**Four-axis desktop servo arm kit**

**Who and why**
- Schools and hobby beginners who learn to program with a BBC micro:bit need something that moves real objects. They build the arm themselves, then drive it by hand from the product or by their own software.

**What it must do**
- Four powered motions: turn, reach, lift and grip.
- Carry 60 g at 175 mm from the turning axis.
- Sweep at least 150° across the table.
- Pick up parts only 10 mm high from the table and raise them to 150 mm.
- Keep a held part upright within 5°.
- Grip round parts up to 18 mm across and flat ones up to 8 mm thick.
- Stand free, without clamps, with full load anywhere in the sweep.

**Limits**
- Parked, arm and controls together: 300 × 160 mm of desk.
- Ready to run, with cells: 400 g.
- Dry classroom use, in short sessions.

**Must fit**
- The buyer's micro:bit: edge 51.6 × 1.6 mm, contacts at 1.27 mm pitch, 42 mm long, battery socket on one face.
- Four AA cells (IEC LR6), 6 V, changed by the user.
- Reversed cells or a shorted lead must do no damage.

**Building it**
- Screwdrivers and pliers only. No soldering or liquid glue by the buyer.

**Volume and cost**
- 2,000 kits a year.
- Factory cost at most 30 euros, without card and cells. Tooling has to pay back within the first year.

**Our shop**
- A small teaching-kit maker with sheet cutting, 3D printers, a small mill and lathe, and packing benches. Regular suppliers cover moulding, metalwork, turned parts, circuit boards and catalogue hardware.

## Design

**What 60 g does to a cheap servo**

Cost points at 9 g class hobby servos. The metal-geared MG90S gives 0.215 N m stalled at 6 V and about 0.18 N m when the cells have sagged to 4.8 V. I take half of stall as the lasting torque: 0.107 N m fresh, 0.09 N m at the end.

The obvious arm has a servo in each joint. At 175 mm from the turning axis, with the shoulder 15.5 mm ahead of that axis, the load alone asks 0.06 × 9.81 × 0.1595 = 0.094 N m of the shoulder. That is over the limit at 4.8 V before the arm weighs anything, and a level claw would need a fifth servo.

So I put both arm servos in the turret and use linkages. One servo swings the upper arm. The other swings a 35 mm crank, and a push rod carries its motion to a 35 mm tail on the forearm. The forearm's angle to the table then depends on the crank alone, and the shoulder feels the outer weights only at the elbow. Two more parallelograms, with short sides of 35 and 20 mm, tie the claw's attitude to the turret through a three-cornered elbow plate.

With 80 mm links, and allowing 32 g for wrist and claw, 16 g for the forearm group and 20 g for the upper-arm group:

- Shoulder: (0.060 + 0.032 + 0.016) × 9.81 × 0.08, plus 0.008 for the upper arm itself, is about 0.093 N m.
- Elbow: 0.092 × 9.81 × 0.08 = 0.07 N m.
- Base: no weight torque. The inertia is about 0.0027 kg m², so reaching 90°/s in 0.1 s takes 0.04 N m.
- Claw: 0.107 / (2 × 0.020) = 2.7 N on each side of a round part. At a friction of 0.3 that holds 1.6 N, against a weight of 0.59 N.

At 4.8 V the shoulder is over its limit of 0.09 N m. The lasting torque falls to 0.093 N m at about 5 V, so the card reads the cell voltage, and its program has to call for new cells before that. Software keeps upper arm and forearm 25 to 155° apart, because near the ends the parallelograms lose their leverage. At 155° the grip reaches 15.5 + 156 + 49 = 220 mm.

**Where the controls go**

A hand-held pad on a cable is pleasant to use, but it takes about 165 g of board and cells off the base. With 60 g straight ahead at 175 mm, the centre of mass would then lie more than 50 mm ahead of the turning axis, while the front pads end at 37 mm. I put the controls on the base behind the turret, as ballast. Parked, the whole is about 260 × 144 mm.

The board stands on 40 mm posts with the cell holder beneath. Under the holder 20.5 mm stays free, so a 14.3 mm cell slides in from behind, and a finger presses it up through a window in the base plate. The card lies flat between joystick and buttons. Its battery socket hangs close to the board, so the board's front carries no parts on top, and even the solder tips of the servo header stand 1 mm behind that socket.

**Twenty flat shapes**

Twenty moulds at even 1,000 euros each would add 10 euros to every first-year kit, a third of the cost aim. Printing 46,000 pieces a year would block the printers. Laser-cut sheet needs no tooling, so frame, links, claw and grips are plates of 3 mm extruded acrylic: 23 pieces from 20 shapes, because three rods share one outline and two bars another.

The sheet varies by 0.15 mm. Slots are therefore 3.25 mm wide, 0.1 mm over the thickest sheet, and 0.15 mm longer than their tabs. Acrylic cracks from sharp corners, so I round the roots of the claw's teeth to 0.8 mm.

Standoffs hold the plates apart. In brass, their 7.4 cm³ would weigh 63 g against 8 g in nylon and take the kit from 380 to about 435 g, over the limit. They are nylon.

**Turret and pivots**

The base servo hangs in a deck on 20 mm posts, 1.1 mm above the level of the base plate's top face. A round horn with four M2 bolts carries the turret floor. A slewing ring would spare the servo's shaft, which takes about 0.2 N m of tipping at full stretch, but it costs money and height. I accept some nodding, estimated at 1.5° and still to be tested. The walls pass 1.5 mm over the deck's screw heads.

The walls are 40 mm apart inside, with the shoulder and elbow servos outside them. Between the walls an inner support carries a second upper-arm bar, 13.5 mm from the driven one, which steadies the elbow sideways.

Pivots are M3 screws in 3.2 mm holes. Ball bearings would take the play out, but not at this price. Each levelling pivot is clamped to one plate by a thin nut or tapped spacer, so the screw can't cock. Lock nuts are backed off half a turn, which leaves 0.25 mm.

**A claw that reaches the table**

The claw servo stands shaft down, so the fingers run low. The screw heads under the wrist touch the table with the jaws 5.5 mm above it. One finger is driven, and 1.5 module teeth turn the other. Behind the jaws' heels a notch takes round parts up to 20 mm. The flat jaws hold up to about 10 mm, because they splay as they open.

**Wiring and supply**

Four stalled servos draw 4 × 0.7 = 2.8 A, within the slide switch's 3 A; each supply pin of the header feeds one servo. The board still needs a resetting fuse against shorts, which may also trip if all four stay stalled, and a transistor against reversed cells; neither is in the model yet. A board supplier etches and solders the FR4 board complete. The claw lead passes through the wrist and joins an extension behind the elbow. Three leads then drop in spiral wrap to the header, and the base lead runs low.

**Building and mending**

Base, deck and turret floor come first, then the inner support with its bar. The near wall follows with its servo, upper arm and elbow stack, each fixed post first and the links slid onto it. Then come claw, tail forearm, far wall, controller and plugs. Each servo is driven to a known angle before its horn goes on. A failed servo comes out with its two ear screws, centre screw and plug, after the plates in front of it.

**Check against the brief**

- Four powered motions, by hand or software: met, with four servos, a two-track joystick and four buttons.
- 60 g at 175 mm: met on torque with fresh cells, 0.093 against 0.107 N m; missed at 4.8 V, 0.093 against 0.09 N m, hence new cells before 5 V.
- Sweep: the joint turns 180°; whether the leads have slack for all of it is to be tested.
- Low parts: met at reaches of 150 to 180 mm; the jaws grip between 5.5 and 8.5 mm up.
- Lift to 150 mm: met, about 169 mm at the grip.
- Upright within 5°: to be tested. I estimate 2° of droop, 3° at the table, plus up to 1.5° from the turret's nod.
- Grip sizes: met, 20 mm round against 18 and 10 mm flat against 8.
- Standing free: met. With 60 g at 175 mm to one side, the centre of mass lies (60 × 175 + 32 × 150 + 16 × 90 + 20 × 40) / 440 = 40 mm out. The base plate is 120 mm wide, so the pads end 60 mm out, 20 mm beyond the centre of mass. Software must still swing the load slowly: held 170 mm up, its outward pull and the arm's use about 2 mm of those 20 at 90°/s, but all of them above about 300°/s, and the servo can reach 500°/s. A plate in line with the servo cases, 84 mm, would save 20 g, but the centre of mass would then lie 42 mm out, exactly where its pads would end.
- Desk space: met, about 260 × 144 mm of the 300 × 160 mm.
- Mass: to be weighed, with the card in. I estimate 380 g without it, only 20 g under the limit.
- Dry classroom, short sessions: missed while a stalled servo can burn fingers, as told below. Nothing is sealed, and a dry room doesn't ask for it.
- AA cells: met. The holder's troughs, 14.8 × 54.8 mm, take the largest LR6, 14.5 × 50.5 mm. Card: to be tested. The edge, 51.6 × 1.6 mm, fits its socket's slot of 52.4 × 1.8 mm. The header's solder tips stand 1 mm over the board and the card's battery socket hangs 0.2 mm over it, so in that socket's strip they would foul it by 0.8 mm. The strip ends 18.8 mm ahead of the middle of the board's posts and the tips begin 17.8 mm ahead of it, so they clear the strip by 1 mm.
- Reversed cells and shorts: open until the transistor and the fuse are on the board and tested.
- Hand tools only: met; the pads are self-adhesive, and the board comes with its cell holder soldered on and the holder's two hex-socket screws fitted.
- 2,000 a year: not shown. The hours to cut 46,000 plates and pack the kits have to be worked out against what our shop has. The plates have no tooling to pay back; any for the board belongs in the costing.
- Factory cost: not costed. Parts, board, cutting and packing must be priced against the 30 euros before release. Flat sheet, shared outlines, plain pivots and small servos serve it.

Other trade-offs: the arm sags without power, and only software keeps a servo from stalling until it overheats. That could burn a child's fingers, so safe use in class is missed: each servo's supply needs its own cut-out, which passes the current of half torque but ends a lasting stall, at 4.8 V too. A resetting fuse for each servo won't do. Half torque takes about 0.35 A and a stall at 4.8 V about 0.7 × 4.8 / 6 = 0.56 A, but such a fuse trips surely only at about twice the current it surely holds, here 0.7 A. So an electronic cut-out has to be worked out for the board: its current between those two, a delay that lets a servo start, and trials of how hot the cases get before it acts.

The model that follows doesn't have these cut-outs, and I won't release the kit until they are in it.

design.py (build123d, millimetres) builds the pieces and their assembly, and ends with product, the parts list, where each made piece names the folder of its shop programs. Its other words: bodies: what moves as one, the first standing still; joins: how the copies of a body hold; joints: a tree, each at 0 in the pose drawn; loops: pins that close a linkage; couples: gears, screws, belts and cables; cables: drawn only; order: each copy with the way it comes from, and how far; show: about six seconds of the product at work; carries: the load of its use; yearly: how many are made in a year; spec: the ratings, loads, sizes and flows of such a product; drives: what moves each axis; tools: tool points with their payload. Part 1 of 2:

FILE: design.py
"""Four-axis desktop servo arm: laser-cut acrylic links, four MG90S servos and a gamepad controller for a plug-in card."""
import math

from build123d import *


# ---- Sheet and fasteners
SHEET, SHEET_TOLERANCE = 3, 0.15  # extruded acrylic to ISO 7823-2; slots and screw lengths take its whole spread
M3_HOLE, M2_HOLE = 3.2, 2.2
TAB_PLAY, TAB_LEAD = 0.15, 0.4  # the play along a tab, and the radius that leads it in
SLOT_W = SHEET + SHEET_TOLERANCE + 0.1
WASHER, WASHER_D = 0.5, 7
SIDE_PLAY = 0.25  # each pivot's lock nut is run up snug and backed off half a turn
POST_NUT, SPACER = 1.5, 4  # a thin nut or a tapped spacer clamps a pivot's screw to its plate, as a fixed post
HEX_AF, HEX_THREAD = 5.5, 10  # nylon standoffs: across flats and thread depth; the screws go in by 7
THIN_HEAD = {2: (4, 0.6), 2.5: (4.5, 0.8), 3: (5.6, 1)}  # thread: head diameter and height
THREAD_PITCH = {2: 0.4, 2.5: 0.45, 3: 0.5}
FOOT_D, FOOT_H = 8, 1.5  # flat pads that bear out to their rim

# ---- MG90S servo; its origin is on the shaft, in the ears' face toward the shaft
SERVO_L, SERVO_W, SERVO_MID = 22.3, 11.8, 5.25
SERVO_BACK, SERVO_CAP, SERVO_TOP, SERVO_TOWER = 18.9, 4.5, 3.5, 7.4
EAR_L, EAR_T, EAR_PITCH, EAR_SLIT = 32, 2.5, 27.8, 1
CAP_NOTCH, OUTLET = (3, 3, 2), (5.5, 4.5)
SERVO_WINDOW = (22.8, 12.4)
EAR_HOLES = [(SERVO_MID + side * EAR_PITCH / 2, 0) for side in (-1, 1)]
LEAD_AT = (SERVO_MID - SERVO_L / 2, 0, -16)
SPLINE_D, SPLINE_ROOT, SPLINE_TEETH, SPLINE_END = 4.8, 4.3, 20, 11.4
HUB_D, HUB_FROM, HUB_HOLE = 6.9, 7.9, 7.1  # the horn's hub
HORN_SEAT, HORN_T, HORN_WEB = 11, 2, 0.8
HORN_REACH, HORN_TIP_D, HORN_SCREW, HORN_SCREW_D = 16, 4.2, 14.5, 2
HORN_SLOT_FROM, HORN_SLOT_W = 10, 2.2  # the narrowest slot that the laser cuts
DISC_D, DISC_SEAT, DISC_PCD = 20, 11.5, 14  # the base servo's round horn

# ---- Base
BASE_FRONT, BASE_L, BASE_W, BASE_R_FRONT, BASE_R_REAR = -40.5, 160, 120, 27, 9  # wide enough to stand with the load out sideways
FOOT_Y = (BASE_W - FOOT_D) / 2
FEET = [(x, side * y) for x, y in ((-33, 27), (BASE_FRONT + BASE_R_FRONT, FOOT_Y), (101, FOOT_Y)) for side in (-1, 1)]  # the side pads at the very edge
DIAMOND, DIAMOND_EYE, DIAMOND_EYE_D = 46, 30, 11
CELL_WINDOW = (56, 57)
DECK_W, DECK_PITCH, DECK_EAR_D, DECK_POST = 46, 44, 11, 20
BASE_TOP = FOOT_H + SHEET
DECK_Z = BASE_TOP + DECK_POST
DECK_POSTS = [(sx * DECK_PITCH / 2, sy * DECK_PITCH / 2) for sx in (-1, 1) for sy in (-1, 1)]

# ---- Turret; heights in a wall count from its lower edge
TIE_LONG, TIE_SHORT, TIE_STUD = 25, 12, 8
WALL_IN = (TIE_LONG + SHEET + TIE_SHORT) / 2
WALL_OUT = WALL_IN + SHEET
WALL_L, WALL_H, WALL_FRONT_H = 60, 47, 40
FLOOR_UP, TIE_UP, SHOULDER_UP = 3, 15.5, 36
TIE_X, SHOULDER_X = 22, -15.5
TAB_X, TAB_W = 14.5, 14.5
FLOOR_L = 54
FLOOR_Z = DECK_Z + DISC_SEAT - SHEET
WALL_Z = FLOOR_Z - FLOOR_UP
SUPPORT_L, SUPPORT_H = 58, 19.5
SUPPORT_TAB_W, SUPPORT_ARCH = 10, 6

# ---- Links
ARM, CRANK = 80, 35  # upper arm, forearm and all three rods; crank and tail
ROD_OFFSET, ROD_ANGLE = 35, 13  # short side of the rear parallelogram
LINK_OFFSET, LINK_ANGLE = 20, 115  # short side of the front parallelogram
EYE_R, HUB_R, BLEND_R = 4.75, 5.75, 14
ROD_W, CRANK_W, FOREARM_W, UPPER_W = 6, 7, 8, 10
SCALLOP_AT, SCALLOP_R = (ARM - 7, -7.5), 5
PLATE_R, PLATE_WAISTS = 5, (24, 90, 12)
PLATE_WINDOW = [(1.8, 2.5, 3), (17, 10, 0.8), (-5, 16.8, 0.6)]

UPPER_ANGLE, FORE_ANGLE, CLAW_OPEN = 65, 167, 29

# ---- Layers across the arm: the y of each plate's near face
Y_UPPER = -WALL_OUT + HORN_SEAT - SHEET
Y_FORE_NEAR = Y_UPPER - WASHER - SHEET
Y_PLATE = Y_FORE_NEAR - POST_NUT - SHEET
Y_SUPPORT = -WALL_IN + TIE_LONG
Y_IDLE = Y_SUPPORT - WASHER - SHEET
Y_FORE_FAR = Y_SUPPORT
Y_CRANK = WALL_OUT - HORN_SEAT
Y_PUSH = Y_CRANK - WASHER - SHEET
ELBOW_SPACER = Y_IDLE - WASHER - Y_UPPER - SHEET
Y_ROD = -WALL_IN + SPACER
Y_LINK = Y_PLATE + SHEET + SPACER
Y_CHEEK_NEAR = Y_FORE_NEAR + SHEET + SPACER
Y_CHEEK_FAR = Y_FORE_FAR - WASHER - SIDE_PLAY - SHEET

# ---- Wrist and claw; x and heights count from the wrist pivot, y from the wrist's middle
WRIST_Y = (Y_CHEEK_NEAR + Y_CHEEK_FAR + SHEET) / 2
CHEEK_Y = (Y_CHEEK_FAR - Y_CHEEK_NEAR) / 2
WRIST_POST, WRIST_POST_X, WRIST_POST_Y = 15, -14, 15
WRIST_UNDER = 6.5
WRIST_FLOOR = WRIST_UNDER - WRIST_POST
WRIST_FRONT, WRIST_SHOULDER, WRIST_REAR = -37.5, -9, -2
WRIST_HALF, WRIST_NECK = 20.5, 11.5
SOLE_HALF, SOLE_FRONT = 19.5, -18.5
CHEEK_FRONT, CHEEK_REAR, CHEEK_TAB_W = -15, 5.5, 9  # the cheeks' tabs
LEAD_HOLE_X, LEAD_HOLE = -17.5, (3.5, 8.5)  # passes the servo's plug
LEAD_NOTCH = (1, 4)  # lets the lead by as the servo goes in
CLAW_X = -29
MODULE, TEETH, PRESSURE_ANGLE, BACKLASH = 1.5, 12, 20, 0.4
ROOT_R = 0.8  # rounds the teeth's roots, where acrylic would crack from a sharp corner
CLAW_Y = MODULE * TEETH / 2
FINGER_Z = WRIST_UNDER - EAR_T - HORN_SEAT
FINGER_W, FINGER_NECK, FINGER_KNEE, FINGER_TOE_IN = 7.4, 17.5, 20, 3
JAW_FROM, JAW_TO, JAW_IN = 22, 30.5, 7.4  # the jaw stands in from the shank, and its heel closes a notch at the neck
GRIP_AT = 20  # from the fingers' pivots to the middle of a part in that notch

# ---- Controller; x counts from the middle of its four posts
PAD_X, PAD_POST, PAD_PITCH = 86.5, 40, (48, 74)
PAD_POSTS = [(sx * PAD_PITCH[0] / 2, sy * PAD_PITCH[1] / 2) for sx in (-1, 1) for sy in (-1, 1)]
BOARD_T = 1.6
BOARD_Z = BASE_TOP + PAD_POST
BOARD_TOP = BOARD_Z + BOARD_T
PAD_FRONT, PAD_REAR, PAD_BAY, PAD_SEAM = -30.5, 28.5, 28.5, 0.2
PAD_SHOULDER = [(PAD_FRONT, 40.5, 10), (-5, 63.5, 12)]  # corners are x, y, radius
PAD_CROTCH = (PAD_REAR, 29.5, 4)
PAD_HANDLE = [(24, 63.5, 28), (48, 75.5, 12), (58.5, 59, 13), (42.5, 34.5, 30)]
BOARD_HANDLE = [(39, 63.5, 14), (39, 33.5, 5)]
SOCKET_X, SOCKET = 13.8, (11.6, 58, 11)
CARD_SLOT, CARD_UP = (7.6, 52.4, 1.8), 6.5  # takes the BBC micro:bit edge, 51.6 x 1.6
CARD_L, CARD_JACK = 42, 7.6  # the card's battery socket, this deep at its outer end, hangs to 0.2 over the board
JACK_REACH = SOCKET_X - SOCKET[0] / 2 + CARD_SLOT[0] - CARD_L + CARD_JACK  # ahead of this x, no part stands on the board
SOCKET_LEGS = [(sx * 3.5, sy * 27.6) for sx in (-1, 1) for sy in (-1, 1)]
CONTROL_X, CONTROL_Y = 2, 46
STICK_W, STICK_H, STICK_STEP, STICK_CHAMFER, STICK_LID = 18, 5.8, 4.2, 3.5, 0.8
STICK_EYE, STICK_DISC, STICK_TRAVEL = 8.5, 12.6, 2
BUTTON_PITCH, BUTTON_W, BUTTON_H, BUTTON_WINDOW = 8.5, 6, 3.6, 8.6
BUTTONS = [(CONTROL_X + dx * BUTTON_PITCH, CONTROL_Y + dy * BUTTON_PITCH) for dx, dy in ((-1, 0), (0, 1), (1, 0), (0, -1))]
PLUNGER_D, PLUNGER_FROM, PLUNGER_TOP, PLUNGER_TRAVEL = 3.4, 1.5, 9, 0.25
CAP_D, CAP_FROM, CAP_H = 6, 4.5, 6.5
PITCH, HEADER_X, HEADER_PINS, HEADER_SETBACK, PIN_W = 2.54, -17.5, 12, 4, 0.64  # the solder tips stand behind JACK_REACH
PLUG_L, PLUG_W, PLUG_T = 14, 7.5, 2.5
SWITCH_AT, SWITCH_ANGLE, SWITCH_PITCH = (-14, -40.5), -42, 3
SWITCH_BODY, SWITCH_THROW = (12.4, 8, 6), 3
LEG_D, LEG_HOLE, RELIEF_D, SOLDER_TIP = 0.8, 1, 1.5, 1
BUZZ_AT, BUZZ_BODY = (-6, -17), (7, 4.4, 4.2)
HOLDER_X, HOLDER, HOLDER_WALL, HOLDER_FLOOR, HOLDER_GAP = -1, (58, 63.6, 16.5), 1.6, 2.4, 3
CELL_D, CELL_L, CELL_PITCH, CELL_CONTACT = 14.3, 50.3, 15.6, 0.6
CELL_YS = [(k - 1.5) * CELL_PITCH for k in range(4)]
CELL_DOWN = HOLDER_FLOOR + CELL_D / 2 + 0.1
CELL_ROOM = HOLDER[0] - 2 * HOLDER_WALL
HOLDER_SCREWS = [(HOLDER_X, CELL_YS[0]), (HOLDER_X, CELL_YS[-1])]
HOLDER_PINS = [(25.5, y) for y in CELL_YS[2:]]
NUT_PILOT, NUT_HOLE = 4.2, 4.4
WIRE_D, WRAP_D = 1.2, 6


def polar(length, angle, origin=(0, 0)):
    return (origin[0] + length * math.cos(math.radians(angle)), origin[1] + length * math.sin(math.radians(angle)))


MAST = polar(LINK_OFFSET, LINK_ANGLE)
DISC_HOLES = [polar(DISC_PCD / 2, 45 + 90 * k) for k in range(4)]
SOCKET_PINS = [(SOCKET_X + x, y) for x, y in SOCKET_LEGS]
SWITCH_PINS = [polar(k * SWITCH_PITCH, SWITCH_ANGLE, SWITCH_AT) for k in range(-2, 3)]
HEADER_YS = [(k - (HEADER_PINS - 1) / 2) * PITCH for k in range(HEADER_PINS)]
UP = (Align.CENTER, Align.CENTER, Align.MIN)
DOWN = (Align.CENTER, Align.CENTER, Align.MAX)


# ---------------------------------------------------------------- Shared sketches
def rounded(corners):
    """A polygon through (x, y, radius) corners."""
    with BuildSketch(mode=Mode.PRIVATE) as shape:
        with BuildLine():
            Polyline([c[:2] for c in corners], close=True)
        make_face()
        for x, y, radius in corners:
            if radius:
                fillet(shape.vertices().sort_by_distance((x, y, 0))[0], radius)
    face = shape.face()
    return face if face.normal_at().Z > 0 else -face


def bar(width, eyes):
    """A bar along x with round eyes (x, radius), blended into its shank."""
    first, last = eyes[0][0], eyes[-1][0]
    with BuildSketch(mode=Mode.PRIVATE) as shape:
        with Locations(((first + last) / 2, 0)):
            Rectangle(last - first, width)
        for x, radius in eyes:
            with Locations((x, 0)):
                Circle(radius)
        necks = [v for v in shape.vertices() if abs(abs(v.Y) - width / 2) < 1e-4 and all(abs(v.X - x) > 1e-4 for x, _ in eyes)]
        fillet(necks, BLEND_R)
    return shape.sketch


def horn_seat():
    """The hole for a horn's hub, and the slot for the screw into its arm."""
    with BuildSketch(mode=Mode.PRIVATE) as shape:
        Circle(HUB_HOLE / 2)
        with Locations(((HORN_SLOT_FROM + HORN_SCREW) / 2, 0)):
            SlotCenterToCenter(HORN_SCREW - HORN_SLOT_FROM, HORN_SLOT_W)
    return shape.sketch


def servo_seat():
    """Window and two M2 holes of the 9 g micro servo standard."""
    with BuildSketch(mode=Mode.PRIVATE) as shape:
        with Locations((SERVO_MID, 0)):
            Rectangle(*SERVO_WINDOW)
        with Locations(*EAR_HOLES):
            Circle(M2_HOLE / 2)
    return shape.sketch


def spline():
    """The 20-tooth, 4.8 micro servo spline."""
    with BuildSketch(mode=Mode.PRIVATE) as shape:
        Polygon(*[polar((SPLINE_ROOT if k % 2 else SPLINE_D) / 2, k * 180 / SPLINE_TEETH) for k in range(2 * SPLINE_TEETH)], align=None)
    return shape.sketch


def tooth():
    """One involute tooth along +x; each flank is an arc through three points of the involute."""
    pitch = MODULE * TEETH / 2
    base, tip, root = pitch * math.cos(math.radians(PRESSURE_ANGLE)), pitch + 0.95 * MODULE, pitch - 1.25 * MODULE

    def flank(radius, side):
        roll = lambda r: math.tan(math.acos(base / r)) - math.acos(base / r)
        half = (math.pi * MODULE - BACKLASH) / (4 * pitch) + roll(pitch) - roll(max(radius, base))
        return polar(radius, side * math.degrees(half))

    with BuildSketch(mode=Mode.PRIVATE) as shape:
        with BuildLine():
            for side in (-1, 1):
                Line(flank(root - 1, side), flank(base, side))
                ThreePointArc(flank(base, side), flank(pitch + 0.2 * MODULE, side), flank(tip, side))
            Line(flank(tip, -1), flank(tip, 1))
            Line(flank(root - 1, -1), flank(root - 1, 1))
        make_face()
    face = shape.face()
    return face if face.normal_at().Z > 0 else -face


def finger(phase):
    """A finger along +x with its jaw toward -y; phase is the share of a pitch by which its teeth are set round."""
    half, step, root = FINGER_W / 2, 360 / TEETH, CLAW_Y - 1.25 * MODULE
    shank = rounded([(0, -half, 0), (FINGER_NECK, -half, 1.5), (JAW_FROM, -JAW_IN, 0.5), (JAW_TO, -JAW_IN, 0.4), (FINGER_KNEE, half, 1), (0, half, 0)])
    one = tooth()
    with BuildSketch(mode=Mode.PRIVATE) as shape:
        Circle(root)
        with PolarLocations(0, 8, start_angle=FINGER_TOE_IN + (2 + phase) * step, angular_range=8 * step):
            add(one)
        fillet([v for v in shape.vertices() if abs(math.hypot(v.X, v.Y) - root) < 1e-4 and abs(v.Y) > 1e-4], ROOT_R)
        add(shank)
    return shape.sketch


def grip(side):
    """Half of the gamepad's face, on the +y or -y side, with the bay for the card."""
    notch = (SOCKET_X - SOCKET[0] / 2 - 1, SOCKET_X + SOCKET[0] / 2 + 1, SOCKET[1] / 2 + 1)
    corners = [(PAD_FRONT, PAD_BAY, 0.5), *PAD_SHOULDER, *PAD_HANDLE, PAD_CROTCH, (PAD_REAR, PAD_SEAM, 0), (notch[1], PAD_SEAM, 0),
               (notch[1], notch[2], 0.5), (notch[0], notch[2], 0.5), (notch[0], PAD_BAY, 0.5)]
    face = rounded([(x, side * y, r) for x, y, r in corners])
    with BuildSketch(mode=Mode.PRIVATE) as shape:
        add(face)
        with Locations(*[p for p in PAD_POSTS if p[1] * side > 0]):
            Circle(M3_HOLE / 2, mode=Mode.SUBTRACT)
    return shape.sketch


def cheek(top):
    """A wrist cheek with a tab below; top gives the corners of what passes through the wrist plate."""
    left, right, under = MAST[0] - CHEEK_TAB_W / 2, MAST[0] + CHEEK_TAB_W / 2, WRIST_FLOOR - SHEET
    face = rounded([(CHEEK_FRONT, WRIST_FLOOR, 0), (left, WRIST_FLOOR, 0), (left, under, TAB_LEAD), (right, under, TAB_LEAD), (right, WRIST_FLOOR, 0),
                    (CHEEK_REAR, WRIST_FLOOR, 4), (CHEEK_REAR, WRIST_UNDER, 4), (right, WRIST_UNDER, 0), (right, *top), (left, *top),
                    (left, WRIST_UNDER, 0), (CHEEK_FRONT, WRIST_UNDER, 0)])
    with BuildSketch(mode=Mode.PRIVATE) as shape:
        add(face)
        Circle(M3_HOLE / 2, mode=Mode.SUBTRACT)
    return shape.sketch


def wrist_holes():
    """What both wrist plates have: holes for the two posts and slots for the cheeks."""
    with BuildSketch(mode=Mode.PRIVATE) as shape:
        with Locations((WRIST_POST_X, -WRIST_POST_Y), (WRIST_POST_X, WRIST_POST_Y)):
            Circle(M3_HOLE / 2)
        with Locations((MAST[0], -CHEEK_Y), (MAST[0], CHEEK_Y)):
            Rectangle(CHEEK_TAB_W + TAB_PLAY, SLOT_W)
    return shape.sketch


def wrist_rear(side, half):
    """The corners of a wrist plate behind its posts."""
    return [(WRIST_SHOULDER, side * half, 2.5), (WRIST_SHOULDER, side * WRIST_NECK, 1), (WRIST_REAR, side * WRIST_NECK, 3)][::-side]


# ---------------------------------------------------------------- Laser-cut pieces
def make_base_plate():
    rear, half = BASE_FRONT + BASE_L, BASE_W / 2
    outline = rounded([(BASE_FRONT, -half, BASE_R_FRONT), (rear, -half, BASE_R_REAR), (rear, half, BASE_R_REAR), (BASE_FRONT, half, BASE_R_FRONT)])
    with BuildPart() as part:
        with BuildSketch():
            add(outline)
            Rectangle(DIAMOND, DIAMOND, rotation=45, mode=Mode.SUBTRACT)
            with PolarLocations(DIAMOND_EYE, 4):
                Circle(DIAMOND_EYE_D / 2, mode=Mode.SUBTRACT)
            with Locations((PAD_X + HOLDER_X, 0)):
                RectangleRounded(*CELL_WINDOW, 2, mode=Mode.SUBTRACT)
            with Locations(*DECK_POSTS, *[(PAD_X + x, y) for x, y in PAD_POSTS]):
                Circle(M3_HOLE / 2, mode=Mode.SUBTRACT)
        extrude(amount=SHEET)
    return part.part


def make_deck():
    seat = servo_seat()
    with BuildPart() as part:
        with BuildSketch() as plan:
            Rectangle(DECK_W, DECK_W)
            with Locations(*DECK_POSTS):
                Circle(DECK_EAR_D / 2)
            fillet([v for v in plan.vertices() if abs(max(abs(v.X), abs(v.Y)) - DECK_W / 2) < 1e-4], 1.5)
            with Locations(*DECK_POSTS):
                Circle(M3_HOLE / 2, mode=Mode.SUBTRACT)
            add(seat, mode=Mode.SUBTRACT)
        extrude(amount=SHEET)
    return part.part


def make_turret_floor():
    with BuildPart() as part:
        with BuildSketch():
            RectangleRounded(FLOOR_L, 2 * WALL_IN, 1.5)
            with GridLocations(2 * TAB_X, 0, 2, 1):
                RectangleRounded(TAB_W, 2 * WALL_OUT, TAB_LEAD)
            Circle(HUB_HOLE / 2, mode=Mode.SUBTRACT)  # the round horn's hub and its four bolts
            with Locations(*DISC_HOLES):
                Circle(M2_HOLE / 2, mode=Mode.SUBTRACT)
            with Locations((-TAB_X, Y_SUPPORT + SHEET / 2), (TAB_X, Y_SUPPORT + SHEET / 2)):
                Rectangle(SUPPORT_TAB_W + TAB_PLAY, SLOT_W, mode=Mode.SUBTRACT)
        extrude(amount=SHEET)
    return part.part


def wall(pivots):
    """A turret wall, with further M3 holes at pivots."""
    half, sill = WALL_L / 2, SHOULDER_UP - SERVO_WINDOW[1] / 2
    left, right = (SHOULDER_X + SERVO_MID + side * SERVO_WINDOW[0] / 2 for side in (-1, 1))
    outline = rounded([(-half, 0, 4), (half, 0, 4), (half, WALL_H, 6), (right, WALL_H, 5), (right, sill, 0), (left, sill, 0),
                       (left, WALL_FRONT_H, 0.5), (-half, WALL_FRONT_H, 3.5)])
    with BuildPart() as part:
        with BuildSketch():
            add(outline)
            with Locations(*[(SHOULDER_X + x, SHOULDER_UP) for x, _ in EAR_HOLES]):
                Circle(M2_HOLE / 2, mode=Mode.SUBTRACT)
            with Locations((-TIE_X, TIE_UP), (TIE_X, TIE_UP), *pivots):
                Circle(M3_HOLE / 2, mode=Mode.SUBTRACT)
            with Locations((-TAB_X, FLOOR_UP + SHEET / 2), (TAB_X, FLOOR_UP + SHEET / 2)):
                Rectangle(TAB_W + TAB_PLAY, SLOT_W, mode=Mode.SUBTRACT)
        extrude(amount=SHEET)
    return part.part


def make_near_wall():
    return wall([polar(ROD_OFFSET, ROD_ANGLE, (SHOULDER_X, SHOULDER_UP))])


def make_far_wall():
    return wall([])


def make_inner_support():
    half, sole, crown = SUPPORT_L / 2, FLOOR_UP + SHEET, SHOULDER_UP + PLATE_R
    left, right = SHOULDER_X - PLATE_R, SHOULDER_X + PLATE_R
    outline = rounded([(-half, sole, 1.5), (half, sole, 1.5), (half, SUPPORT_H, 3), (right, SUPPORT_H, 9), (right, crown, PLATE_R - 0.5),
                       (left, crown, PLATE_R - 0.5), (left, SUPPORT_H, 3), (-half, SUPPORT_H, 3)])
    with BuildPart() as part:
        with BuildSketch():
            add(outline)
            with Locations((-TAB_X, sole), (TAB_X, sole)):
                RectangleRounded(SUPPORT_TAB_W, 2 * SHEET, TAB_LEAD)
            with Locations((0, sole)):  # an arch over the round horn and its nuts
                RectangleRounded(2 * TAB_X - SUPPORT_TAB_W, 2 * SUPPORT_ARCH, 1.5, mode=Mode.SUBTRACT)
            with Locations((-TIE_X, TIE_UP), (TIE_X, TIE_UP), (SHOULDER_X, SHOULDER_UP)):
                Circle(M3_HOLE / 2, mode=Mode.SUBTRACT)
        extrude(amount=SHEET)
    return part.part


def link(width, eyes, driven=False, scallop=False):
    """A link with a pivot hole in each eye; a driven one has a horn's seat in the first."""
    outline, seat = bar(width, eyes), horn_seat()
    with BuildPart() as part:
        with BuildSketch():
            add(outline)
            with Locations(*[(x, 0) for x, _ in eyes]):
                Circle(M3_HOLE / 2, mode=Mode.SUBTRACT)
            if driven:
                add(seat, mode=Mode.SUBTRACT)
            if scallop:  # clears the wrist plate when the forearm points down to the table
                with Locations(SCALLOP_AT):
                    Circle(SCALLOP_R, mode=Mode.SUBTRACT)
        extrude(amount=SHEET)
    return part.part


def make_upper_arm():
    return link(UPPER_W, [(0, HUB_R), (ARM, UPPER_W / 2)], driven=True)


def make_idle_arm():
    return link(FOREARM_W, [(0, EYE_R), (ARM, EYE_R)])


def make_crank():
    return link(CRANK_W, [(0, HUB_R), (CRANK, EYE_R)], driven=True)


def make_rod():
    return link(ROD_W, [(0, EYE_R), (ARM, EYE_R)])


def make_tail_forearm():
    return link(FOREARM_W, [(-CRANK, EYE_R), (0, EYE_R), (ARM, EYE_R)], scallop=True)


def make_elbow_plate():
    pivots = [Vector(0, 0), Vector(*polar(ROD_OFFSET, ROD_ANGLE)), Vector(*MAST)]
    sides = []  # each side is a hollow arc that touches two eyes: its start, middle and end
    for a, b, radius in zip(pivots, pivots[1:] + pivots[:1], PLATE_WAISTS):
        out = (b - a).normalized().rotate(Axis.Z, -90)
        centre = (a + b) / 2 + out * math.sqrt((radius + PLATE_R) ** 2 - (b - a).length ** 2 / 4)
        sides.append((a + (centre - a).normalized() * PLATE_R, centre - out * radius, b + (centre - b).normalized() * PLATE_R))
    window = rounded(PLATE_WINDOW)
    with BuildPart() as part:
        with BuildSketch():
            with BuildLine():
                for side, following in zip(sides, sides[1:] + sides[:1]):
                    waist = ThreePointArc(*side)
                    TangentArc(side[2], following[0], tangent=waist % 1)
            make_face()
            add(window, mode=Mode.SUBTRACT)
            with Locations(*pivots):
                Circle(M3_HOLE / 2, mode=Mode.SUBTRACT)
        extrude(amount=SHEET, dir=(0, 0, 1))
    return part.part


def make_wrist_plate():
    outline = rounded([(WRIST_FRONT, -WRIST_HALF, 2.5), *wrist_rear(-1, WRIST_HALF), *wrist_rear(1, WRIST_HALF), (WRIST_FRONT, WRIST_HALF, 2.5)])
    holes, seat = wrist_holes(), servo_seat()
    with BuildPart() as part:
        with BuildSketch():
            add(outline)
            add(holes, mode=Mode.SUBTRACT)
            with Locations(Location((CLAW_X, -CLAW_Y), 90)):
                add(seat, mode=Mode.SUBTRACT)
            with Locations((CLAW_X, -CLAW_Y + SERVO_MID - SERVO_WINDOW[0] / 2)):
                Rectangle(LEAD_NOTCH[1], 2 * LEAD_NOTCH[0], mode=Mode.SUBTRACT)
                Rectangle(M2_HOLE, EAR_PITCH - SERVO_WINDOW[0], mode=Mode.SUBTRACT)
            with Locations((LEAD_HOLE_X, 0)):
                RectangleRounded(*LEAD_HOLE, 1, mode=Mode.SUBTRACT)
        extrude(amount=SHEET)
    return part.part


def make_wrist_sole():
    # The tongue that carries the idler finger
    tongue = [(SOLE_FRONT, CLAW_Y + PLATE_R, 1.5), (CLAW_X - PLATE_R, CLAW_Y + PLATE_R, PLATE_R - 0.5),
              (CLAW_X - PLATE_R, CLAW_Y - PLATE_R, PLATE_R - 0.5), (SOLE_FRONT, CLAW_Y - PLATE_R, 3)]
    outline = rounded([(SOLE_FRONT, -SOLE_HALF, 2.5), *wrist_rear(-1, SOLE_HALF), *wrist_rear(1, SOLE_HALF), (SOLE_FRONT, SOLE_HALF, 2.5), *tongue])
    holes = wrist_holes()
    with BuildPart() as part:
        with BuildSketch():
            add(outline)
            add(holes, mode=Mode.SUBTRACT)
            with Locations((CLAW_X, CLAW_Y)):
                Circle(M3_HOLE / 2, mode=Mode.SUBTRACT)
        extrude(amount=SHEET)
    return part.part


def make_mast_cheek():
    outline = cheek((MAST[1] + CHEEK_TAB_W / 2, CHEEK_TAB_W / 2 - 0.5))
    with BuildPart() as part:
        with BuildSketch():
            add(outline)
            with Locations(MAST):
                Circle(M3_HOLE / 2, mode=Mode.SUBTRACT)
        extrude(amount=SHEET)
    return part.part


def make_plain_cheek():
    outline = cheek((WRIST_UNDER + SHEET, TAB_LEAD))
    with BuildPart() as part:
        extrude(outline, amount=SHEET)
    return part.part


def make_drive_finger():
    outline, seat = finger(0), horn_seat()
    with BuildPart() as part:
        with BuildSketch():
            add(outline)
            add(seat, mode=Mode.SUBTRACT)
        extrude(amount=SHEET)
    return part.part


def make_idler_finger():
    outline = finger(0.5)
    with BuildPart() as part:
        with BuildSketch():
            add(outline)
            Circle(M3_HOLE / 2, mode=Mode.SUBTRACT)
        extrude(amount=SHEET)
    return part.part


def make_stick_grip():
    outline = grip(-1)
    with BuildPart() as part:
        with BuildSketch():
            add(outline)
            with Locations((CONTROL_X, -CONTROL_Y)):
                RectangleRounded(STICK_W + 1, STICK_W + 1, 2.5, mode=Mode.SUBTRACT)
            with Locations(*SWITCH_PINS):  # room for the power switch's soldered legs
                Circle(RELIEF_D / 2, mode=Mode.SUBTRACT)
        extrude(amount=SHEET)
    return part.part


def make_button_grip():
    outline = grip(1)
    with BuildPart() as part:
        with BuildSketch():
            add(outline)
            with Locations(*BUTTONS):
                RectangleRounded(BUTTON_WINDOW, BUTTON_WINDOW, 1, rotation=45, mode=Mode.SUBTRACT)
            with Locations(*HOLDER_PINS):  # room for the cell holder's soldered pins
                Circle(RELIEF_D / 2, mode=Mode.SUBTRACT)
        extrude(amount=SHEET)
    return part.part


# ---------------------------------------------------------------- Circuit board
def make_controller_board():
    half = [*PAD_SHOULDER, *BOARD_HANDLE, PAD_CROTCH]
    outline = rounded(half + [(x, -y, r) for x, y, r in reversed(half)])
    with BuildPart() as part:
        with BuildSketch():
            add(outline)
            with Locations(*PAD_POSTS):
                Circle(M3_HOLE / 2, mode=Mode.SUBTRACT)
            with Locations(*HOLDER_SCREWS):
                Circle(NUT_HOLE / 2, mode=Mode.SUBTRACT)
            with Locations(*[(HEADER_X, y) for y in HEADER_YS], *SWITCH_PINS, *HOLDER_PINS, *SOCKET_PINS):
                Circle(LEG_HOLE / 2, mode=Mode.SUBTRACT)
        extrude(amount=BOARD_T)
    return part.part


# ---------------------------------------------------------------- Bought: servo and horns
def make_servo_case():
    """Sold whole: motor, metal spur gears, potentiometer and driver are inside."""
    with BuildPart() as part:
        with BuildSketch(Plane.XY.offset(-SERVO_BACK)):
            with Locations((SERVO_MID, 0)):
                RectangleRounded(SERVO_L, SERVO_W, 0.8)
        extrude(amount=SERVO_BACK + SERVO_TOP)
        chamfer(part.faces().sort_by(Axis.Z)[0].edges(), 0.5)
        for z in (-SERVO_BACK + SERVO_CAP, -EAR_T - 1.5):  # seams of bottom cap and gear cover
            with BuildSketch(Plane.XY.offset(z)):
                with Locations((SERVO_MID, 0)):
                    Rectangle(EAR_L, 2 * SERVO_W)
                    RectangleRounded(SERVO_L - 0.4, SERVO_W - 0.4, 0.6, mode=Mode.SUBTRACT)
            extrude(amount=0.25, mode=Mode.SUBTRACT)
        with BuildSketch():  # ears
            with Locations((SERVO_MID, 0)):
                RectangleRounded(EAR_L, SERVO_W, 0.8)
            with Locations(*EAR_HOLES):
                Circle(M2_HOLE / 2, mode=Mode.SUBTRACT)
            with Locations(*[(SERVO_MID + side * EAR_L / 2, 0) for side in (-1, 1)]):
                Rectangle(EAR_L - EAR_PITCH, EAR_SLIT, mode=Mode.SUBTRACT)
        extrude(amount=-EAR_T)
        with BuildSketch(Plane.XY.offset(SERVO_TOP)):  # gear tower
            Circle(SERVO_W / 2 - 0.1)
            with Locations((SERVO_W / 2, 0)):
                Circle(2.7)
        extrude(amount=SERVO_TOWER - SERVO_TOP)
        with Locations((0, 0, SERVO_TOWER)):  # the output's plain bearing
            Cylinder(SPLINE_D / 2 + 0.05, SERVO_TOWER, align=DOWN, mode=Mode.SUBTRACT)
        with Locations((SERVO_MID, 0, CAP_NOTCH[2] - SERVO_BACK)):  # the cap's corners are cut back for the case screws
            with GridLocations(SERVO_L - CAP_NOTCH[0], SERVO_W - CAP_NOTCH[1], 2, 2):
                Box(*CAP_NOTCH, align=DOWN, mode=Mode.SUBTRACT)
                Cylinder(1.1, 1.2, align=DOWN)
                with Locations((0, 0, -1.2)):
                    Box(1.4, 0.3, 0.5, align=UP, mode=Mode.SUBTRACT)
                    Box(0.3, 1.4, 0.5, align=UP, mode=Mode.SUBTRACT)
        with Locations(LEAD_AT):  # outlet of the lead, in its sunken panel
            Box(1, 4, 1.5, mode=Mode.SUBTRACT)
            with Locations((0, 0, 1)):
                Box(0.5, *OUTLET, mode=Mode.SUBTRACT)
    return part.part


def make_servo_output():
    teeth = spline()
    with BuildPart() as part:
        Cylinder(SPLINE_D / 2, HUB_FROM, align=UP)
        with BuildSketch(Plane.XY.offset(HUB_FROM)):
            add(teeth)
        extrude(amount=SPLINE_END - HUB_FROM)
        with Locations((0, 0, SPLINE_END)):
            Hole(2.5 / 2, 5.5)
    return part.part


def horn(plate, seat):
    """A horn whose flat part, the sketch plate, starts at that height on the servo's shaft."""
    teeth, top = spline(), seat + HORN_T
    with BuildPart() as part:
        with BuildSketch(Plane.XY.offset(seat)):
            add(plate)
        extrude(amount=HORN_T)
        with Locations((0, 0, HUB_FROM)):
            Cylinder(HUB_D / 2, seat - HUB_FROM, align=UP)
        with BuildSketch(Plane.XY.offset(HUB_FROM)):
            add(teeth)
        extrude(amount=SPLINE_END - HUB_FROM, mode=Mode.SUBTRACT)
        with Locations((0, 0, top)):
            CounterBoreHole(1.35, 2.4, top - SPLINE_END - HORN_WEB)
    return part.part


def make_single_horn():
    with BuildSketch() as arm:
        Circle(HUB_D / 2)
        with Locations((HORN_REACH / 2, 0)):
            Trapezoid(HUB_D - 1, HORN_REACH, math.degrees(math.atan2(2 * HORN_REACH, HUB_D - 1 - HORN_TIP_D)), rotation=-90)
        with Locations((HORN_REACH, 0)):
            Circle(HORN_TIP_D / 2)
        with Locations((HORN_SCREW, 0)):
            Circle(0.75 * HORN_SCREW_D / 2, mode=Mode.SUBTRACT)
        with Locations(*[(HORN_SCREW - 2.5 * k, 0) for k in range(1, 5)]):
            Circle(0.5, mode=Mode.SUBTRACT)
    return horn(arm.sketch, HORN_SEAT)


def make_round_horn():
    # Four bolts close to the hub clamp the turret's floor to its whole face. At 0.2 N m it bends 0.4 degrees; with the play of
    # shaft and tabs the turret nods 1.5 degrees, and its walls clear the deck's screws up to 3
    with BuildSketch() as disc:
        Circle(DISC_D / 2)
        with Locations(*DISC_HOLES):
            Circle(M2_HOLE / 2, mode=Mode.SUBTRACT)
    return horn(disc.sketch, DISC_SEAT)


# ---------------------------------------------------------------- Bought: fasteners
def cross_recess(top, span, depth):
    """The Phillips recess in a head whose top is at that height."""
    with BuildPart(mode=Mode.PRIVATE) as recess:
        with Locations((0, 0, top)):
            Cone(span / 6, span / 2, depth, align=DOWN)
        with BuildSketch(Plane.XY.offset(top)):
            Rectangle(span, span / 4.5)
            Rectangle(span / 4.5, span)
        extrude(amount=-depth, mode=Mode.INTERSECT)
    return recess.part


def screw(d, length, head_d, head_h, crown, point):
    recess = cross_recess(head_h, 1.1 * d, 0.5 * d)
    with BuildPart() as part:
        Cylinder(head_d / 2, head_h, align=UP)
        fillet(part.edges().sort_by(Axis.Z)[-1], crown)
        Cylinder(d / 2, length - point[0], align=DOWN)
        with Locations((0, 0, -length)):
            Cone(point[1] / 2, d / 2, point[0], align=UP)
        add(recess, mode=Mode.SUBTRACT)
    return part.part


def make_thin_screw(d, length):
    return screw(d, length, *THIN_HEAD[d], 0.3, (0.12 * d, 0.76 * d))


def make_servo_screw():
    return screw(2, 8, 4, 1.6, 0.8, (0.24, 1.5))


def make_horn_screw():
    # A drive pin in shear: it takes the whole thickness of the horn's arm and ends flush
    return screw(HORN_SCREW_D, SHEET + HORN_T, 3.5, 1.4, 0.7, (0.24, 1.5))


def make_holder_screw():
    with BuildPart() as part:
        Cone(1.5, 3.36, 1.86, align=DOWN)
        Cylinder(1.5, 6, align=DOWN)
        with BuildSketch():
            RegularPolygon(1, 6, major_radius=False)
        extrude(amount=-1.1, mode=Mode.SUBTRACT)
    return part.part


def nut(d, flats, height, collar=0):
    with BuildPart() as part:
        with BuildSketch():
            RegularPolygon(flats / 2, 6, major_radius=False)
        extrude(amount=height)
        with BuildSketch(Plane.XZ):
            corner, edge = flats * 0.58, 0.14 * height
            Polygon((0, 0), (flats / 2, 0), (corner, edge), (corner, height - edge), (flats / 2, height), (0, height), align=None)
        revolve(axis=Axis.Z, mode=Mode.INTERSECT)
        if collar:
            with Locations((0, 0, height)):
                Cone(0.475 * flats, 0.4 * flats, collar, align=UP)
        Cylinder(d / 2, height + collar, align=UP, mode=Mode.SUBTRACT)
    return part.part


def make_servo_nut():
    # A plain nut: it runs down freely, and a gripper or pliers hold its flats from the ear's open end for the last part of a turn
    return nut(2, 4, 1.6)


def make_floor_nut():
    return nut(2, 4, 1.6, 0.6)


def make_post_nut():
    return nut(3, 5.5, POST_NUT)


def make_lock_nut():
    # One behind each pivot, set so that the links turn freely
    return nut(3, 5.5, 2.4, 1.6)


def make_spacer(length, bore=M3_HOLE):
    with BuildPart() as part:
        Cylinder(WASHER_D / 2, length, align=UP)
        Hole(bore / 2)
    return part.part


def make_standoff(length):
    depth = min(HEX_THREAD, length / 2)
    with BuildPart() as part:
        with BuildSketch():
            RegularPolygon(HEX_AF / 2, 6, major_radius=False, rotation=30)
        extrude(amount=length)
        with Locations((0, 0, length)):
            Cylinder(1.5, depth, align=DOWN, mode=Mode.SUBTRACT)
        Cylinder(1.5, depth, align=UP, mode=Mode.SUBTRACT)
    return part.part


def make_short_cross_standoff():
    # Its stud passes the inner support and clamps it to the long standoff
    with BuildPart() as part:
        with BuildSketch():
            RegularPolygon(HEX_AF / 2, 6, major_radius=False, rotation=30)
        extrude(amount=TIE_SHORT)
        Cylinder(1.5, TIE_STUD, align=DOWN)
        chamfer(part.edges().sort_by(Axis.Z)[0], 0.35)
        with Locations((0, 0, TIE_SHORT)):
            Cylinder(1.5, TIE_STUD, align=DOWN, mode=Mode.SUBTRACT)
    return part.part


def make_foot():
    with BuildPart() as part:
        Cylinder(FOOT_D / 2, FOOT_H, align=DOWN)
    return part.part


def make_solder_nut():
    with BuildPart() as part:
        Cylinder(3, HOLDER_GAP, align=DOWN)
        Cylinder(NUT_PILOT / 2, BOARD_T, align=UP)
        Hole(1.5)
    return part.part


# ---------------------------------------------------------------- Bought: controller parts
def make_card_socket():
    with BuildPart() as part:
        Box(*SOCKET, align=UP)
        chamfer(part.faces().sort_by(Axis.Z)[-1].edges(), 0.3)
        with Locations((CARD_SLOT[0] / 2 - SOCKET[0] / 2, 0, CARD_UP)):
            Box(*CARD_SLOT, mode=Mode.SUBTRACT)
        chamfer(part.faces().sort_by(Axis.X)[0].inner_wires()[0].edges(), 0.6)
        with Locations(*SOCKET_LEGS):  # soldered through the board, they take the push of the card off the contacts' joints
            Cylinder(LEG_D / 2, BOARD_T + SOLDER_TIP, align=DOWN)
    return part.part


def make_joystick():
    with BuildPart() as part:
        with BuildSketch():
            RectangleRounded(STICK_W, STICK_W, 3)
        extrude(amount=STICK_STEP)
        with BuildSketch(Plane.XY.offset(STICK_STEP)) as plan:
            Rectangle(STICK_W, STICK_W)
            chamfer(plan.vertices(), STICK_CHAMFER)
            fillet(plan.vertices(), 3)
        extrude(amount=STICK_H - STICK_STEP)
        chamfer(part.faces().sort_by(Axis.Z)[-1].edges(), 0.4)
        with Locations((0, 0, STICK_H)):
            Hole(STICK_EYE / 2, STICK_LID)
        with Locations((0, 0, STICK_H - STICK_LID)):
            Cylinder(STICK_DISC / 2 + STICK_TRAVEL, 2 * STICK_LID, align=DOWN, mode=Mode.SUBTRACT)
    return part.part


def make_joystick_carriage():
    with BuildPart() as part:
        with Locations((0, 0, STICK_H - 3 * STICK_LID)):
            Cylinder(STICK_DISC / 2, STICK_LID, align=UP)
    return part.part


def make_joystick_slider():
    with BuildPart() as part:
        with Locations((0, 0, STICK_H - 2 * STICK_LID)):
            Cylinder(STICK_DISC / 2, STICK_LID - 0.05, align=UP)
            Cylinder(1.7, 5, align=UP)
        chamfer(part.edges().sort_by(Axis.Z)[-1], 0.3)
    return part.part


def make_tact_switch():
    with BuildPart() as part:
        Box(BUTTON_W, BUTTON_W, BUTTON_H, align=UP)
        with Locations((0, 0, BUTTON_H)):
            Hole(PLUNGER_D / 2 + 0.05, BUTTON_H - PLUNGER_FROM + PLUNGER_TRAVEL)
            with GridLocations(BUTTON_W - 1.6, BUTTON_W - 1.6, 2, 2):
                Cylinder(0.5, 0.4, align=UP)
    return part.part


def make_switch_plunger():
    with BuildPart() as part:
        with Locations((0, 0, PLUNGER_FROM)):
            Cylinder(PLUNGER_D / 2, PLUNGER_TOP - PLUNGER_FROM, align=UP)
    return part.part


def make_button_cap():
    with BuildPart() as part:
        Cylinder(CAP_D / 2, CAP_H, align=UP)
        fillet(part.edges().sort_by(Axis.Z)[-1], 0.5)
        Cylinder(PLUNGER_D / 2 - 0.02, PLUNGER_TOP - CAP_FROM, align=UP, mode=Mode.SUBTRACT)
    return part.part


def make_servo_header():
    with BuildPart() as part:
        with Locations((PITCH / 2 - HEADER_SETBACK, 0, 0)):
            Box(PITCH, HEADER_PINS * PITCH, PITCH, align=DOWN)
        for y in HEADER_YS:
            with Locations((PIN_W / 2, y, -PITCH / 2)):
                Box(HEADER_SETBACK + 6, PIN_W, PIN_W, align=(Align.MAX, Align.CENTER, Align.CENTER))
            with Locations((0, y, -PITCH / 2)):
                Box(PIN_W, PIN_W, PITCH / 2 + BOARD_T + SOLDER_TIP, align=UP)
    return part.part


def make_servo_plug():
    """A three-way 2.54 plug, its mouth at x = 0 and its lead toward -x."""
    with BuildPart() as part:
        Box(PLUG_L, PLUG_W, PLUG_T, align=(Align.MAX, Align.CENTER, Align.CENTER))
        chamfer(part.edges().filter_by(Axis.X).group_by(Axis.Z)[0], 0.4)
        with GridLocations(0, PITCH, 1, 3):
            Box(2 * 6.5, PIN_W - 0.04, PIN_W - 0.04, mode=Mode.SUBTRACT)
            with Locations((-PLUG_L, 0, 0)):
                Box(4, 1.7, 1.7, mode=Mode.SUBTRACT)
            with Locations((-5, 0, PLUG_T / 2)):
                Box(2.5, 1.4, 0.6, mode=Mode.SUBTRACT)
    return part.part


def make_inline_socket():
    """The extension's shrouded pins; a plug seats at x = 0, and the lead leaves toward +x."""
    with BuildPart() as part:
        with Locations((-8, 0, 0)):
            Box(18, PLUG_W + 2.2, PLUG_T + 1.8, align=(Align.MIN, Align.CENTER, Align.CENTER))
        fillet(part.edges().filter_by(Axis.X), 0.6)
        Box(PLUG_L, PLUG_W, PLUG_T, align=(Align.MIN, Align.CENTER, Align.CENTER))
        Box(8, PLUG_W + 0.2, PLUG_T + 0.2, align=(Align.MAX, Align.CENTER, Align.CENTER), mode=Mode.SUBTRACT)
        with GridLocations(0, PITCH, 1, 3):
            Box(2 * 6, PIN_W, PIN_W)
            with Locations((PLUG_L, 0, 0)):
                Box(4, 1.7, 1.7, mode=Mode.SUBTRACT)
    return part.part


def make_power_switch():
    """An angled slide switch under the board; its knob looks toward -y."""
    with BuildPart() as part:
        with Locations((0, 2.5 - SWITCH_BODY[1] / 2, 0)):
            Box(*SWITCH_BODY, align=DOWN)
        with GridLocations(SWITCH_PITCH, 0, 5, 1):
            Box(0.4, 0.7, BOARD_T + SOLDER_TIP, align=UP)
        with Locations((0, 2.5 - SWITCH_BODY[1], -SWITCH_BODY[2] / 2)):
            Box(4 + SWITCH_THROW, 2 * 4, 3.1, mode=Mode.SUBTRACT)
    return part.part


def make_switch_knob():
    with BuildPart() as part:
        with Locations((0, 6.5 - SWITCH_BODY[1], -SWITCH_BODY[2] / 2)):
            Box(4, 11, 3, align=(Align.CENTER, Align.MAX, Align.CENTER))
    return part.part


def make_vibration_motor():
    with BuildPart() as part:
        Box(*BUZZ_BODY, align=UP)
        fillet(part.edges().filter_by(Axis.X).group_by(Axis.Z)[-1], 1)
        with BuildSketch(Plane.YZ.offset(-BUZZ_BODY[0] / 2)):  # shaft
            with Locations((0, BUZZ_BODY[2] / 2 + 0.2)):
                Circle(0.4)
        extrude(amount=-0.5)
        with BuildSketch(Plane.YZ.offset(-BUZZ_BODY[0] / 2 - 0.5)):  # eccentric weight
            with Locations((0, BUZZ_BODY[2] / 2 + 0.2)):
                Circle(1.9)
                with Locations((0, -1.8)):
                    Rectangle(4, 2, mode=Mode.SUBTRACT)
        extrude(amount=-3)
    return part.part


def make_cell_holder():
    """Four AA (IEC LR6) troughs that open downward, with lips that the cells snap past."""
    with BuildPart() as part:
        Box(*HOLDER, align=DOWN)
        fillet(part.edges().filter_by(Axis.Z), 1.5)
        with BuildSketch(Plane.YZ):
            with Locations(*[(y, -CELL_DOWN) for y in CELL_YS]):
                Circle(CELL_D / 2 + 0.25)
                Rectangle(CELL_D - 0.6, HOLDER[2], align=(Align.CENTER, Align.MAX))
        extrude(amount=CELL_ROOM / 2, both=True, mode=Mode.SUBTRACT)
        with Locations((0, 0, -CELL_DOWN - 3.5)):  # finger room
            Box(30, 2 * HOLDER[1], HOLDER[2], align=DOWN, mode=Mode.SUBTRACT)
        with Locations(*[(0, y, 0) for _, y in HOLDER_SCREWS]):
            Cylinder(M3_HOLE / 2, CELL_DOWN, align=DOWN, mode=Mode.SUBTRACT)
            with Locations((0, 0, -HOLDER_FLOOR)):
                Cone(3.36, M3_HOLE / 2, 1.76, align=UP, mode=Mode.SUBTRACT)
                Cylinder(3.4, 2, align=DOWN, mode=Mode.SUBTRACT)
        with Locations(*[(x - HOLDER_X, y) for x, y in HOLDER_PINS]):
            Cylinder(LEG_D / 2, HOLDER_GAP + BOARD_T + SOLDER_TIP, align=UP)
        for k, y in enumerate(CELL_YS):  # a contact at each plus pole; at each minus pole a conical spring, solid as fitted
            way = (-1) ** k
            with Locations(Plane((-way * CELL_ROOM / 2, y, -CELL_DOWN), z_dir=(way, 0, 0))):
                Cone(4, 2.5, CELL_ROOM - CELL_L - CELL_CONTACT, align=UP)
            with Locations(Plane((way * CELL_ROOM / 2, y, -CELL_DOWN), z_dir=(-way, 0, 0))):
                Cylinder(2.5, CELL_CONTACT, align=UP)
    return part.part


def make_cell():
    with BuildPart() as part:
        Cylinder(CELL_D / 2, CELL_L - 1.2, align=UP)
        chamfer(part.edges().filter_by(GeomType.CIRCLE), 0.4)
        Cylinder(2.55, CELL_L, align=UP)
    return part.part


# ---------------------------------------------------------------- Where things stand; points of the linkage are (x, z)
SHOULDER = (SHOULDER_X, WALL_Z + SHOULDER_UP)
ELBOW = polar(ARM, UPPER_ANGLE, SHOULDER)
WRIST = polar(ARM, FORE_ANGLE, ELBOW)
CRANK_PIN = polar(-CRANK, FORE_ANGLE, SHOULDER)
TAIL_PIN = polar(-CRANK, FORE_ANGLE, ELBOW)
ROD_FOOT = polar(ROD_OFFSET, ROD_ANGLE, SHOULDER)
ROD_HEAD = polar(ROD_OFFSET, ROD_ANGLE, ELBOW)
LINK_REAR = polar(LINK_OFFSET, LINK_ANGLE, ELBOW)
LINK_FRONT = polar(LINK_OFFSET, LINK_ANGLE, WRIST)
TIES = [(side * TIE_X, WALL_Z + TIE_UP) for side in (-1, 1)]
FINGER_ANGLE = CLAW_OPEN - FINGER_TOE_IN


def xyz(point, y):
    return [point[0], y, point[1]]


def upright(point, y, angle=0):
    """For a plate that stands with its near face at y."""
    return Pos(*xyz(point, y + SHEET)) * Rot(90, 0, 0) * Rot(0, 0, angle)


def near(point, y):
    """For a round piece whose +z looks to the near side."""
    return Pos(*xyz(point, y)) * Rot(90, 0, 0)


def far(point, y):
    """For a round piece whose +z looks to the far side."""
    return Pos(*xyz(point, y)) * Rot(-90, 0, 0)


FLIP = Rot(180, 0, 0)
AT_WRIST = Pos(*xyz(WRIST, WRIST_Y))
AT_BOARD = Pos(PAD_X, 0, BOARD_Z)
ON_BOARD = Pos(PAD_X, 0, BOARD_TOP)
AT_HOLDER = AT_BOARD * Pos(HOLDER_X, 0, -HOLDER_GAP)
AT_SWITCH = AT_BOARD * Pos(*SWITCH_AT) * Rot(0, 0, SWITCH_ANGLE)
AT_STICK = ON_BOARD * Pos(CONTROL_X, -CONTROL_Y)
AT_IDLER = AT_WRIST * Pos(CLAW_X, CLAW_Y, FINGER_Z)
# Base, shoulder, elbow and claw servo, and their outputs as turned
SERVOS = [Pos(0, 0, DECK_Z), far(SHOULDER, -WALL_OUT), near(SHOULDER, WALL_OUT), AT_WRIST * Pos(CLAW_X, -CLAW_Y, WRIST_UNDER - EAR_T) * Rot(0, 0, 90) * FLIP]
OUTPUTS = [place * Rot(0, 0, angle) for place, angle in zip(SERVOS, (0, -UPPER_ANGLE, FORE_ANGLE - 180, -90 - FINGER_ANGLE))]
# Each ear screw's head and nut, as places along the servo's shaft
EAR_SEATS = [(SHEET, -EAR_T), (-EAR_T, SHEET), (-EAR_T, SHEET), (-EAR_T - SHEET, 0)]
EARS = [(place * Pos(*hole), head, seat) for place, (head, seat) in zip(SERVOS, EAR_SEATS) for hole in EAR_HOLES]
PLUGS = [AT_BOARD * Pos(HEADER_X - HEADER_SETBACK, y, -PITCH / 2) for y in HEADER_YS[1::3]]
AT_INLINE = Pos(*xyz(ROD_HEAD, -6)) * Pos(12, 0, -5) * Rot(0, 95, 0) * Rot(-50, 0, 0)

if __name__ == "__main__":
    rod, idle_arm = make_rod(), make_idle_arm()
    case, output, single_horn = make_servo_case(), make_servo_output(), make_single_horn()
    m3 = {length: make_thin_screw(3, length) for length in (10, 12, 14, 16, 32, 40)}
    centre_screw, servo_screw, horn_screw, holder_screw = make_thin_screw(2.5, 5), make_servo_screw(), make_horn_screw(), make_holder_screw()

    flat_m2 = make_thin_screw(2, 8)  # for the base servo, where the turret's walls swing over its head, and for the floor
    servo_nut, floor_nut, post_nut, lock_nut, solder_nut = make_servo_nut(), make_floor_nut(), make_post_nut(), make_lock_nut(), make_solder_nut()
    washer, tapped_spacer, foot = make_spacer(WASHER), make_spacer(SPACER, bore=3), make_foot()
    deck_post, pad_post, wrist_post = make_standoff(DECK_POST), make_standoff(PAD_POST), make_standoff(WRIST_POST)
    long_tie, short_tie = make_standoff(TIE_LONG), make_short_cross_standoff()
    tact_switch, plunger, cap = make_tact_switch(), make_switch_plunger(), make_button_cap()
    plug, cell = make_servo_plug(), make_cell()
    pad_posts = [(PAD_X + x, y) for x, y in PAD_POSTS]
    wrist_posts = [AT_WRIST * Pos(WRIST_POST_X, side * WRIST_POST_Y, WRIST_FLOOR) for side in (-1, 1)]
    assembly = Compound(children=[
        Pos(0, 0, FOOT_H) * make_base_plate(),  # Base plate-1
        *[Pos(x, y, FOOT_H) * foot for x, y in FEET],  # Foot
        *[Pos(x, y, BASE_TOP) * deck_post for x, y in DECK_POSTS],  # Deck standoff
        *[Pos(x, y, BASE_TOP) * pad_post for x, y in pad_posts],  # Controller standoff
        Pos(0, 0, DECK_Z) * make_deck(),  # Deck-1
        *[place * case for place in SERVOS],  # Servo case
        *[place * output for place in OUTPUTS],  # Servo output
        *[ear * Pos(0, 0, head) * flat_m2 for ear, head, _ in EARS[:2]],  # Base servo screw
        *[ear * Pos(0, 0, head) * FLIP * servo_screw for ear, head, _ in EARS[2:]],  # Servo screw
        *[ear * Pos(0, 0, seat) * Rot(180 * (head > seat), 0, 0) * servo_nut for ear, head, seat in EARS],  # Servo nut
        OUTPUTS[0] * make_round_horn(),  # Round horn-1
        *[place * single_horn for place in OUTPUTS[1:]],  # Single horn
        *[place * Pos(0, 0, SPLINE_END + HORN_WEB) * centre_screw for place in OUTPUTS],  # Centre screw
        *[place * Pos(HORN_SCREW, 0, HORN_SEAT - SHEET) * FLIP * horn_screw for place in OUTPUTS[1:]],  # Horn screw
        *[Pos(x, y, FLOOR_Z) * FLIP * flat_m2 for x, y in DISC_HOLES],  # Floor screw
        *[Pos(x, y, FLOOR_Z + SHEET + HORN_T) * floor_nut for x, y in DISC_HOLES],  # Floor nut
        Pos(0, 0, FLOOR_Z) * make_turret_floor(),  # Turret floor-1
        upright((0, WALL_Z), -WALL_OUT) * make_near_wall(),  # Near wall-1
        upright((0, WALL_Z), WALL_IN) * make_far_wall(),  # Far wall-1
        upright((0, WALL_Z), Y_SUPPORT) * make_inner_support(),  # Inner support-1
        *[far(tie, -WALL_IN) * long_tie for tie in TIES],  # Long cross standoff
        *[far(tie, Y_SUPPORT + SHEET) * short_tie for tie in TIES],  # Short cross standoff
        upright(SHOULDER, Y_UPPER, UPPER_ANGLE) * make_upper_arm(),  # Upper arm-1
        upright(SHOULDER, Y_IDLE, UPPER_ANGLE) * idle_arm,  # Idle arm-1
        upright(SHOULDER, Y_CRANK, FORE_ANGLE - 180) * make_crank(),  # Crank-1
        upright(CRANK_PIN, Y_PUSH, UPPER_ANGLE) * rod,  # Push rod-1
        upright(ROD_FOOT, Y_ROD, UPPER_ANGLE) * rod,  # Levelling rod-1
        upright(LINK_REAR, Y_LINK, FORE_ANGLE) * rod,  # Levelling link-1
        upright(ELBOW, Y_PLATE) * make_elbow_plate(),  # Elbow plate-1
        upright(ELBOW, Y_FORE_NEAR, FORE_ANGLE) * idle_arm,  # Near forearm-1
        upright(ELBOW, Y_FORE_FAR, FORE_ANGLE) * make_tail_forearm(),  # Tail forearm-1
        upright(WRIST, Y_CHEEK_NEAR) * make_mast_cheek(),  # Mast cheek-1
        upright(WRIST, Y_CHEEK_FAR) * make_plain_cheek(),  # Plain cheek-1
        AT_WRIST * Pos(0, 0, WRIST_UNDER) * make_wrist_plate(),  # Wrist plate-1
        AT_WRIST * Pos(0, 0, WRIST_FLOOR - SHEET) * make_wrist_sole(),  # Wrist sole-1
        *[place * wrist_post for place in wrist_posts],  # Wrist standoff
        AT_WRIST * Pos(CLAW_X, -CLAW_Y, FINGER_Z) * Rot(0, 0, 180 + FINGER_ANGLE) * make_drive_finger(),  # Drive finger-1
        AT_IDLER * Pos(0, 0, SHEET) * Rot(0, 0, 180 - FINGER_ANGLE) * FLIP * make_idler_finger(),  # Idler finger-1
        *[Pos(x, y, FOOT_H) * FLIP * m3[10] for x, y in DECK_POSTS + pad_posts],  # Frame screw
        *[Pos(x, y, DECK_Z + SHEET) * m3[10] for x, y in DECK_POSTS],  # Frame screw
        *[near(tie, -WALL_OUT) * m3[10] for tie in TIES],  # Frame screw
        *[post * end * m3[10] for post in wrist_posts for end in (Pos(0, 0, -SHEET) * FLIP, Pos(0, 0, WRIST_POST + SHEET))],  # Frame screw
        *[far(tie, WALL_OUT) * m3[10] for tie in TIES],  # Frame screw
        far(SHOULDER, Y_SUPPORT + SHEET) * m3[12],  # Pivot screw-1
        far(CRANK_PIN, Y_CRANK + SHEET) * m3[12],  # Pivot screw-2
        far(TAIL_PIN, Y_PUSH + SHEET) * m3[12],  # Pivot screw-3
        AT_IDLER * Pos(0, 0, -POST_NUT - SHEET) * FLIP * m3[12],  # Pivot screw-4
        near(ROD_FOOT, -WALL_OUT) * m3[16],  # Rod screw-1
        near(ROD_HEAD, Y_PLATE) * m3[16],  # Rod screw-2
        near(LINK_REAR, Y_PLATE) * m3[16],  # Link screw-1
        near(LINK_FRONT, Y_LINK) * m3[14],  # Mast screw-1
        near(ELBOW, Y_PLATE) * m3[40],  # Elbow screw-1
        near(WRIST, Y_FORE_NEAR) * m3[32],  # Wrist screw-1
        near(SHOULDER, Y_IDLE - SIDE_PLAY) * lock_nut,  # Lock nut-1
        near(CRANK_PIN, Y_PUSH - SIDE_PLAY) * lock_nut,  # Lock nut-2
        near(TAIL_PIN, Y_FORE_FAR - SIDE_PLAY) * lock_nut,  # Lock nut-3
        far(LINK_FRONT, Y_CHEEK_NEAR + SHEET + SIDE_PLAY) * lock_nut,  # Lock nut-4
        AT_IDLER * Pos(0, 0, SHEET + SIDE_PLAY) * lock_nut,  # Lock nut-5
        far(ROD_FOOT, Y_ROD + SHEET + SIDE_PLAY) * lock_nut,  # Lock nut-6
        far(ROD_HEAD, Y_ROD + SHEET + SIDE_PLAY) * lock_nut,  # Lock nut-7
        far(LINK_REAR, Y_LINK + SHEET + SIDE_PLAY) * lock_nut,  # Lock nut-8
        far(ELBOW, Y_FORE_FAR + SHEET + SIDE_PLAY) * lock_nut,  # Lock nut-9
        far(WRIST, Y_FORE_FAR + SHEET) * lock_nut,  # Lock nut-10
        near(SHOULDER, Y_SUPPORT) * washer,  # Washer-1
        near(CRANK_PIN, Y_CRANK) * washer,  # Washer-2
        near(TAIL_PIN, Y_PUSH) * washer,  # Washer-3
        *[near(ELBOW, y) * washer for y in (Y_UPPER, Y_IDLE, Y_FORE_FAR)],  # Washer
        near(WRIST, Y_FORE_FAR) * washer,  # Washer-7
        AT_IDLER * FLIP * post_nut,  # Post nut-1
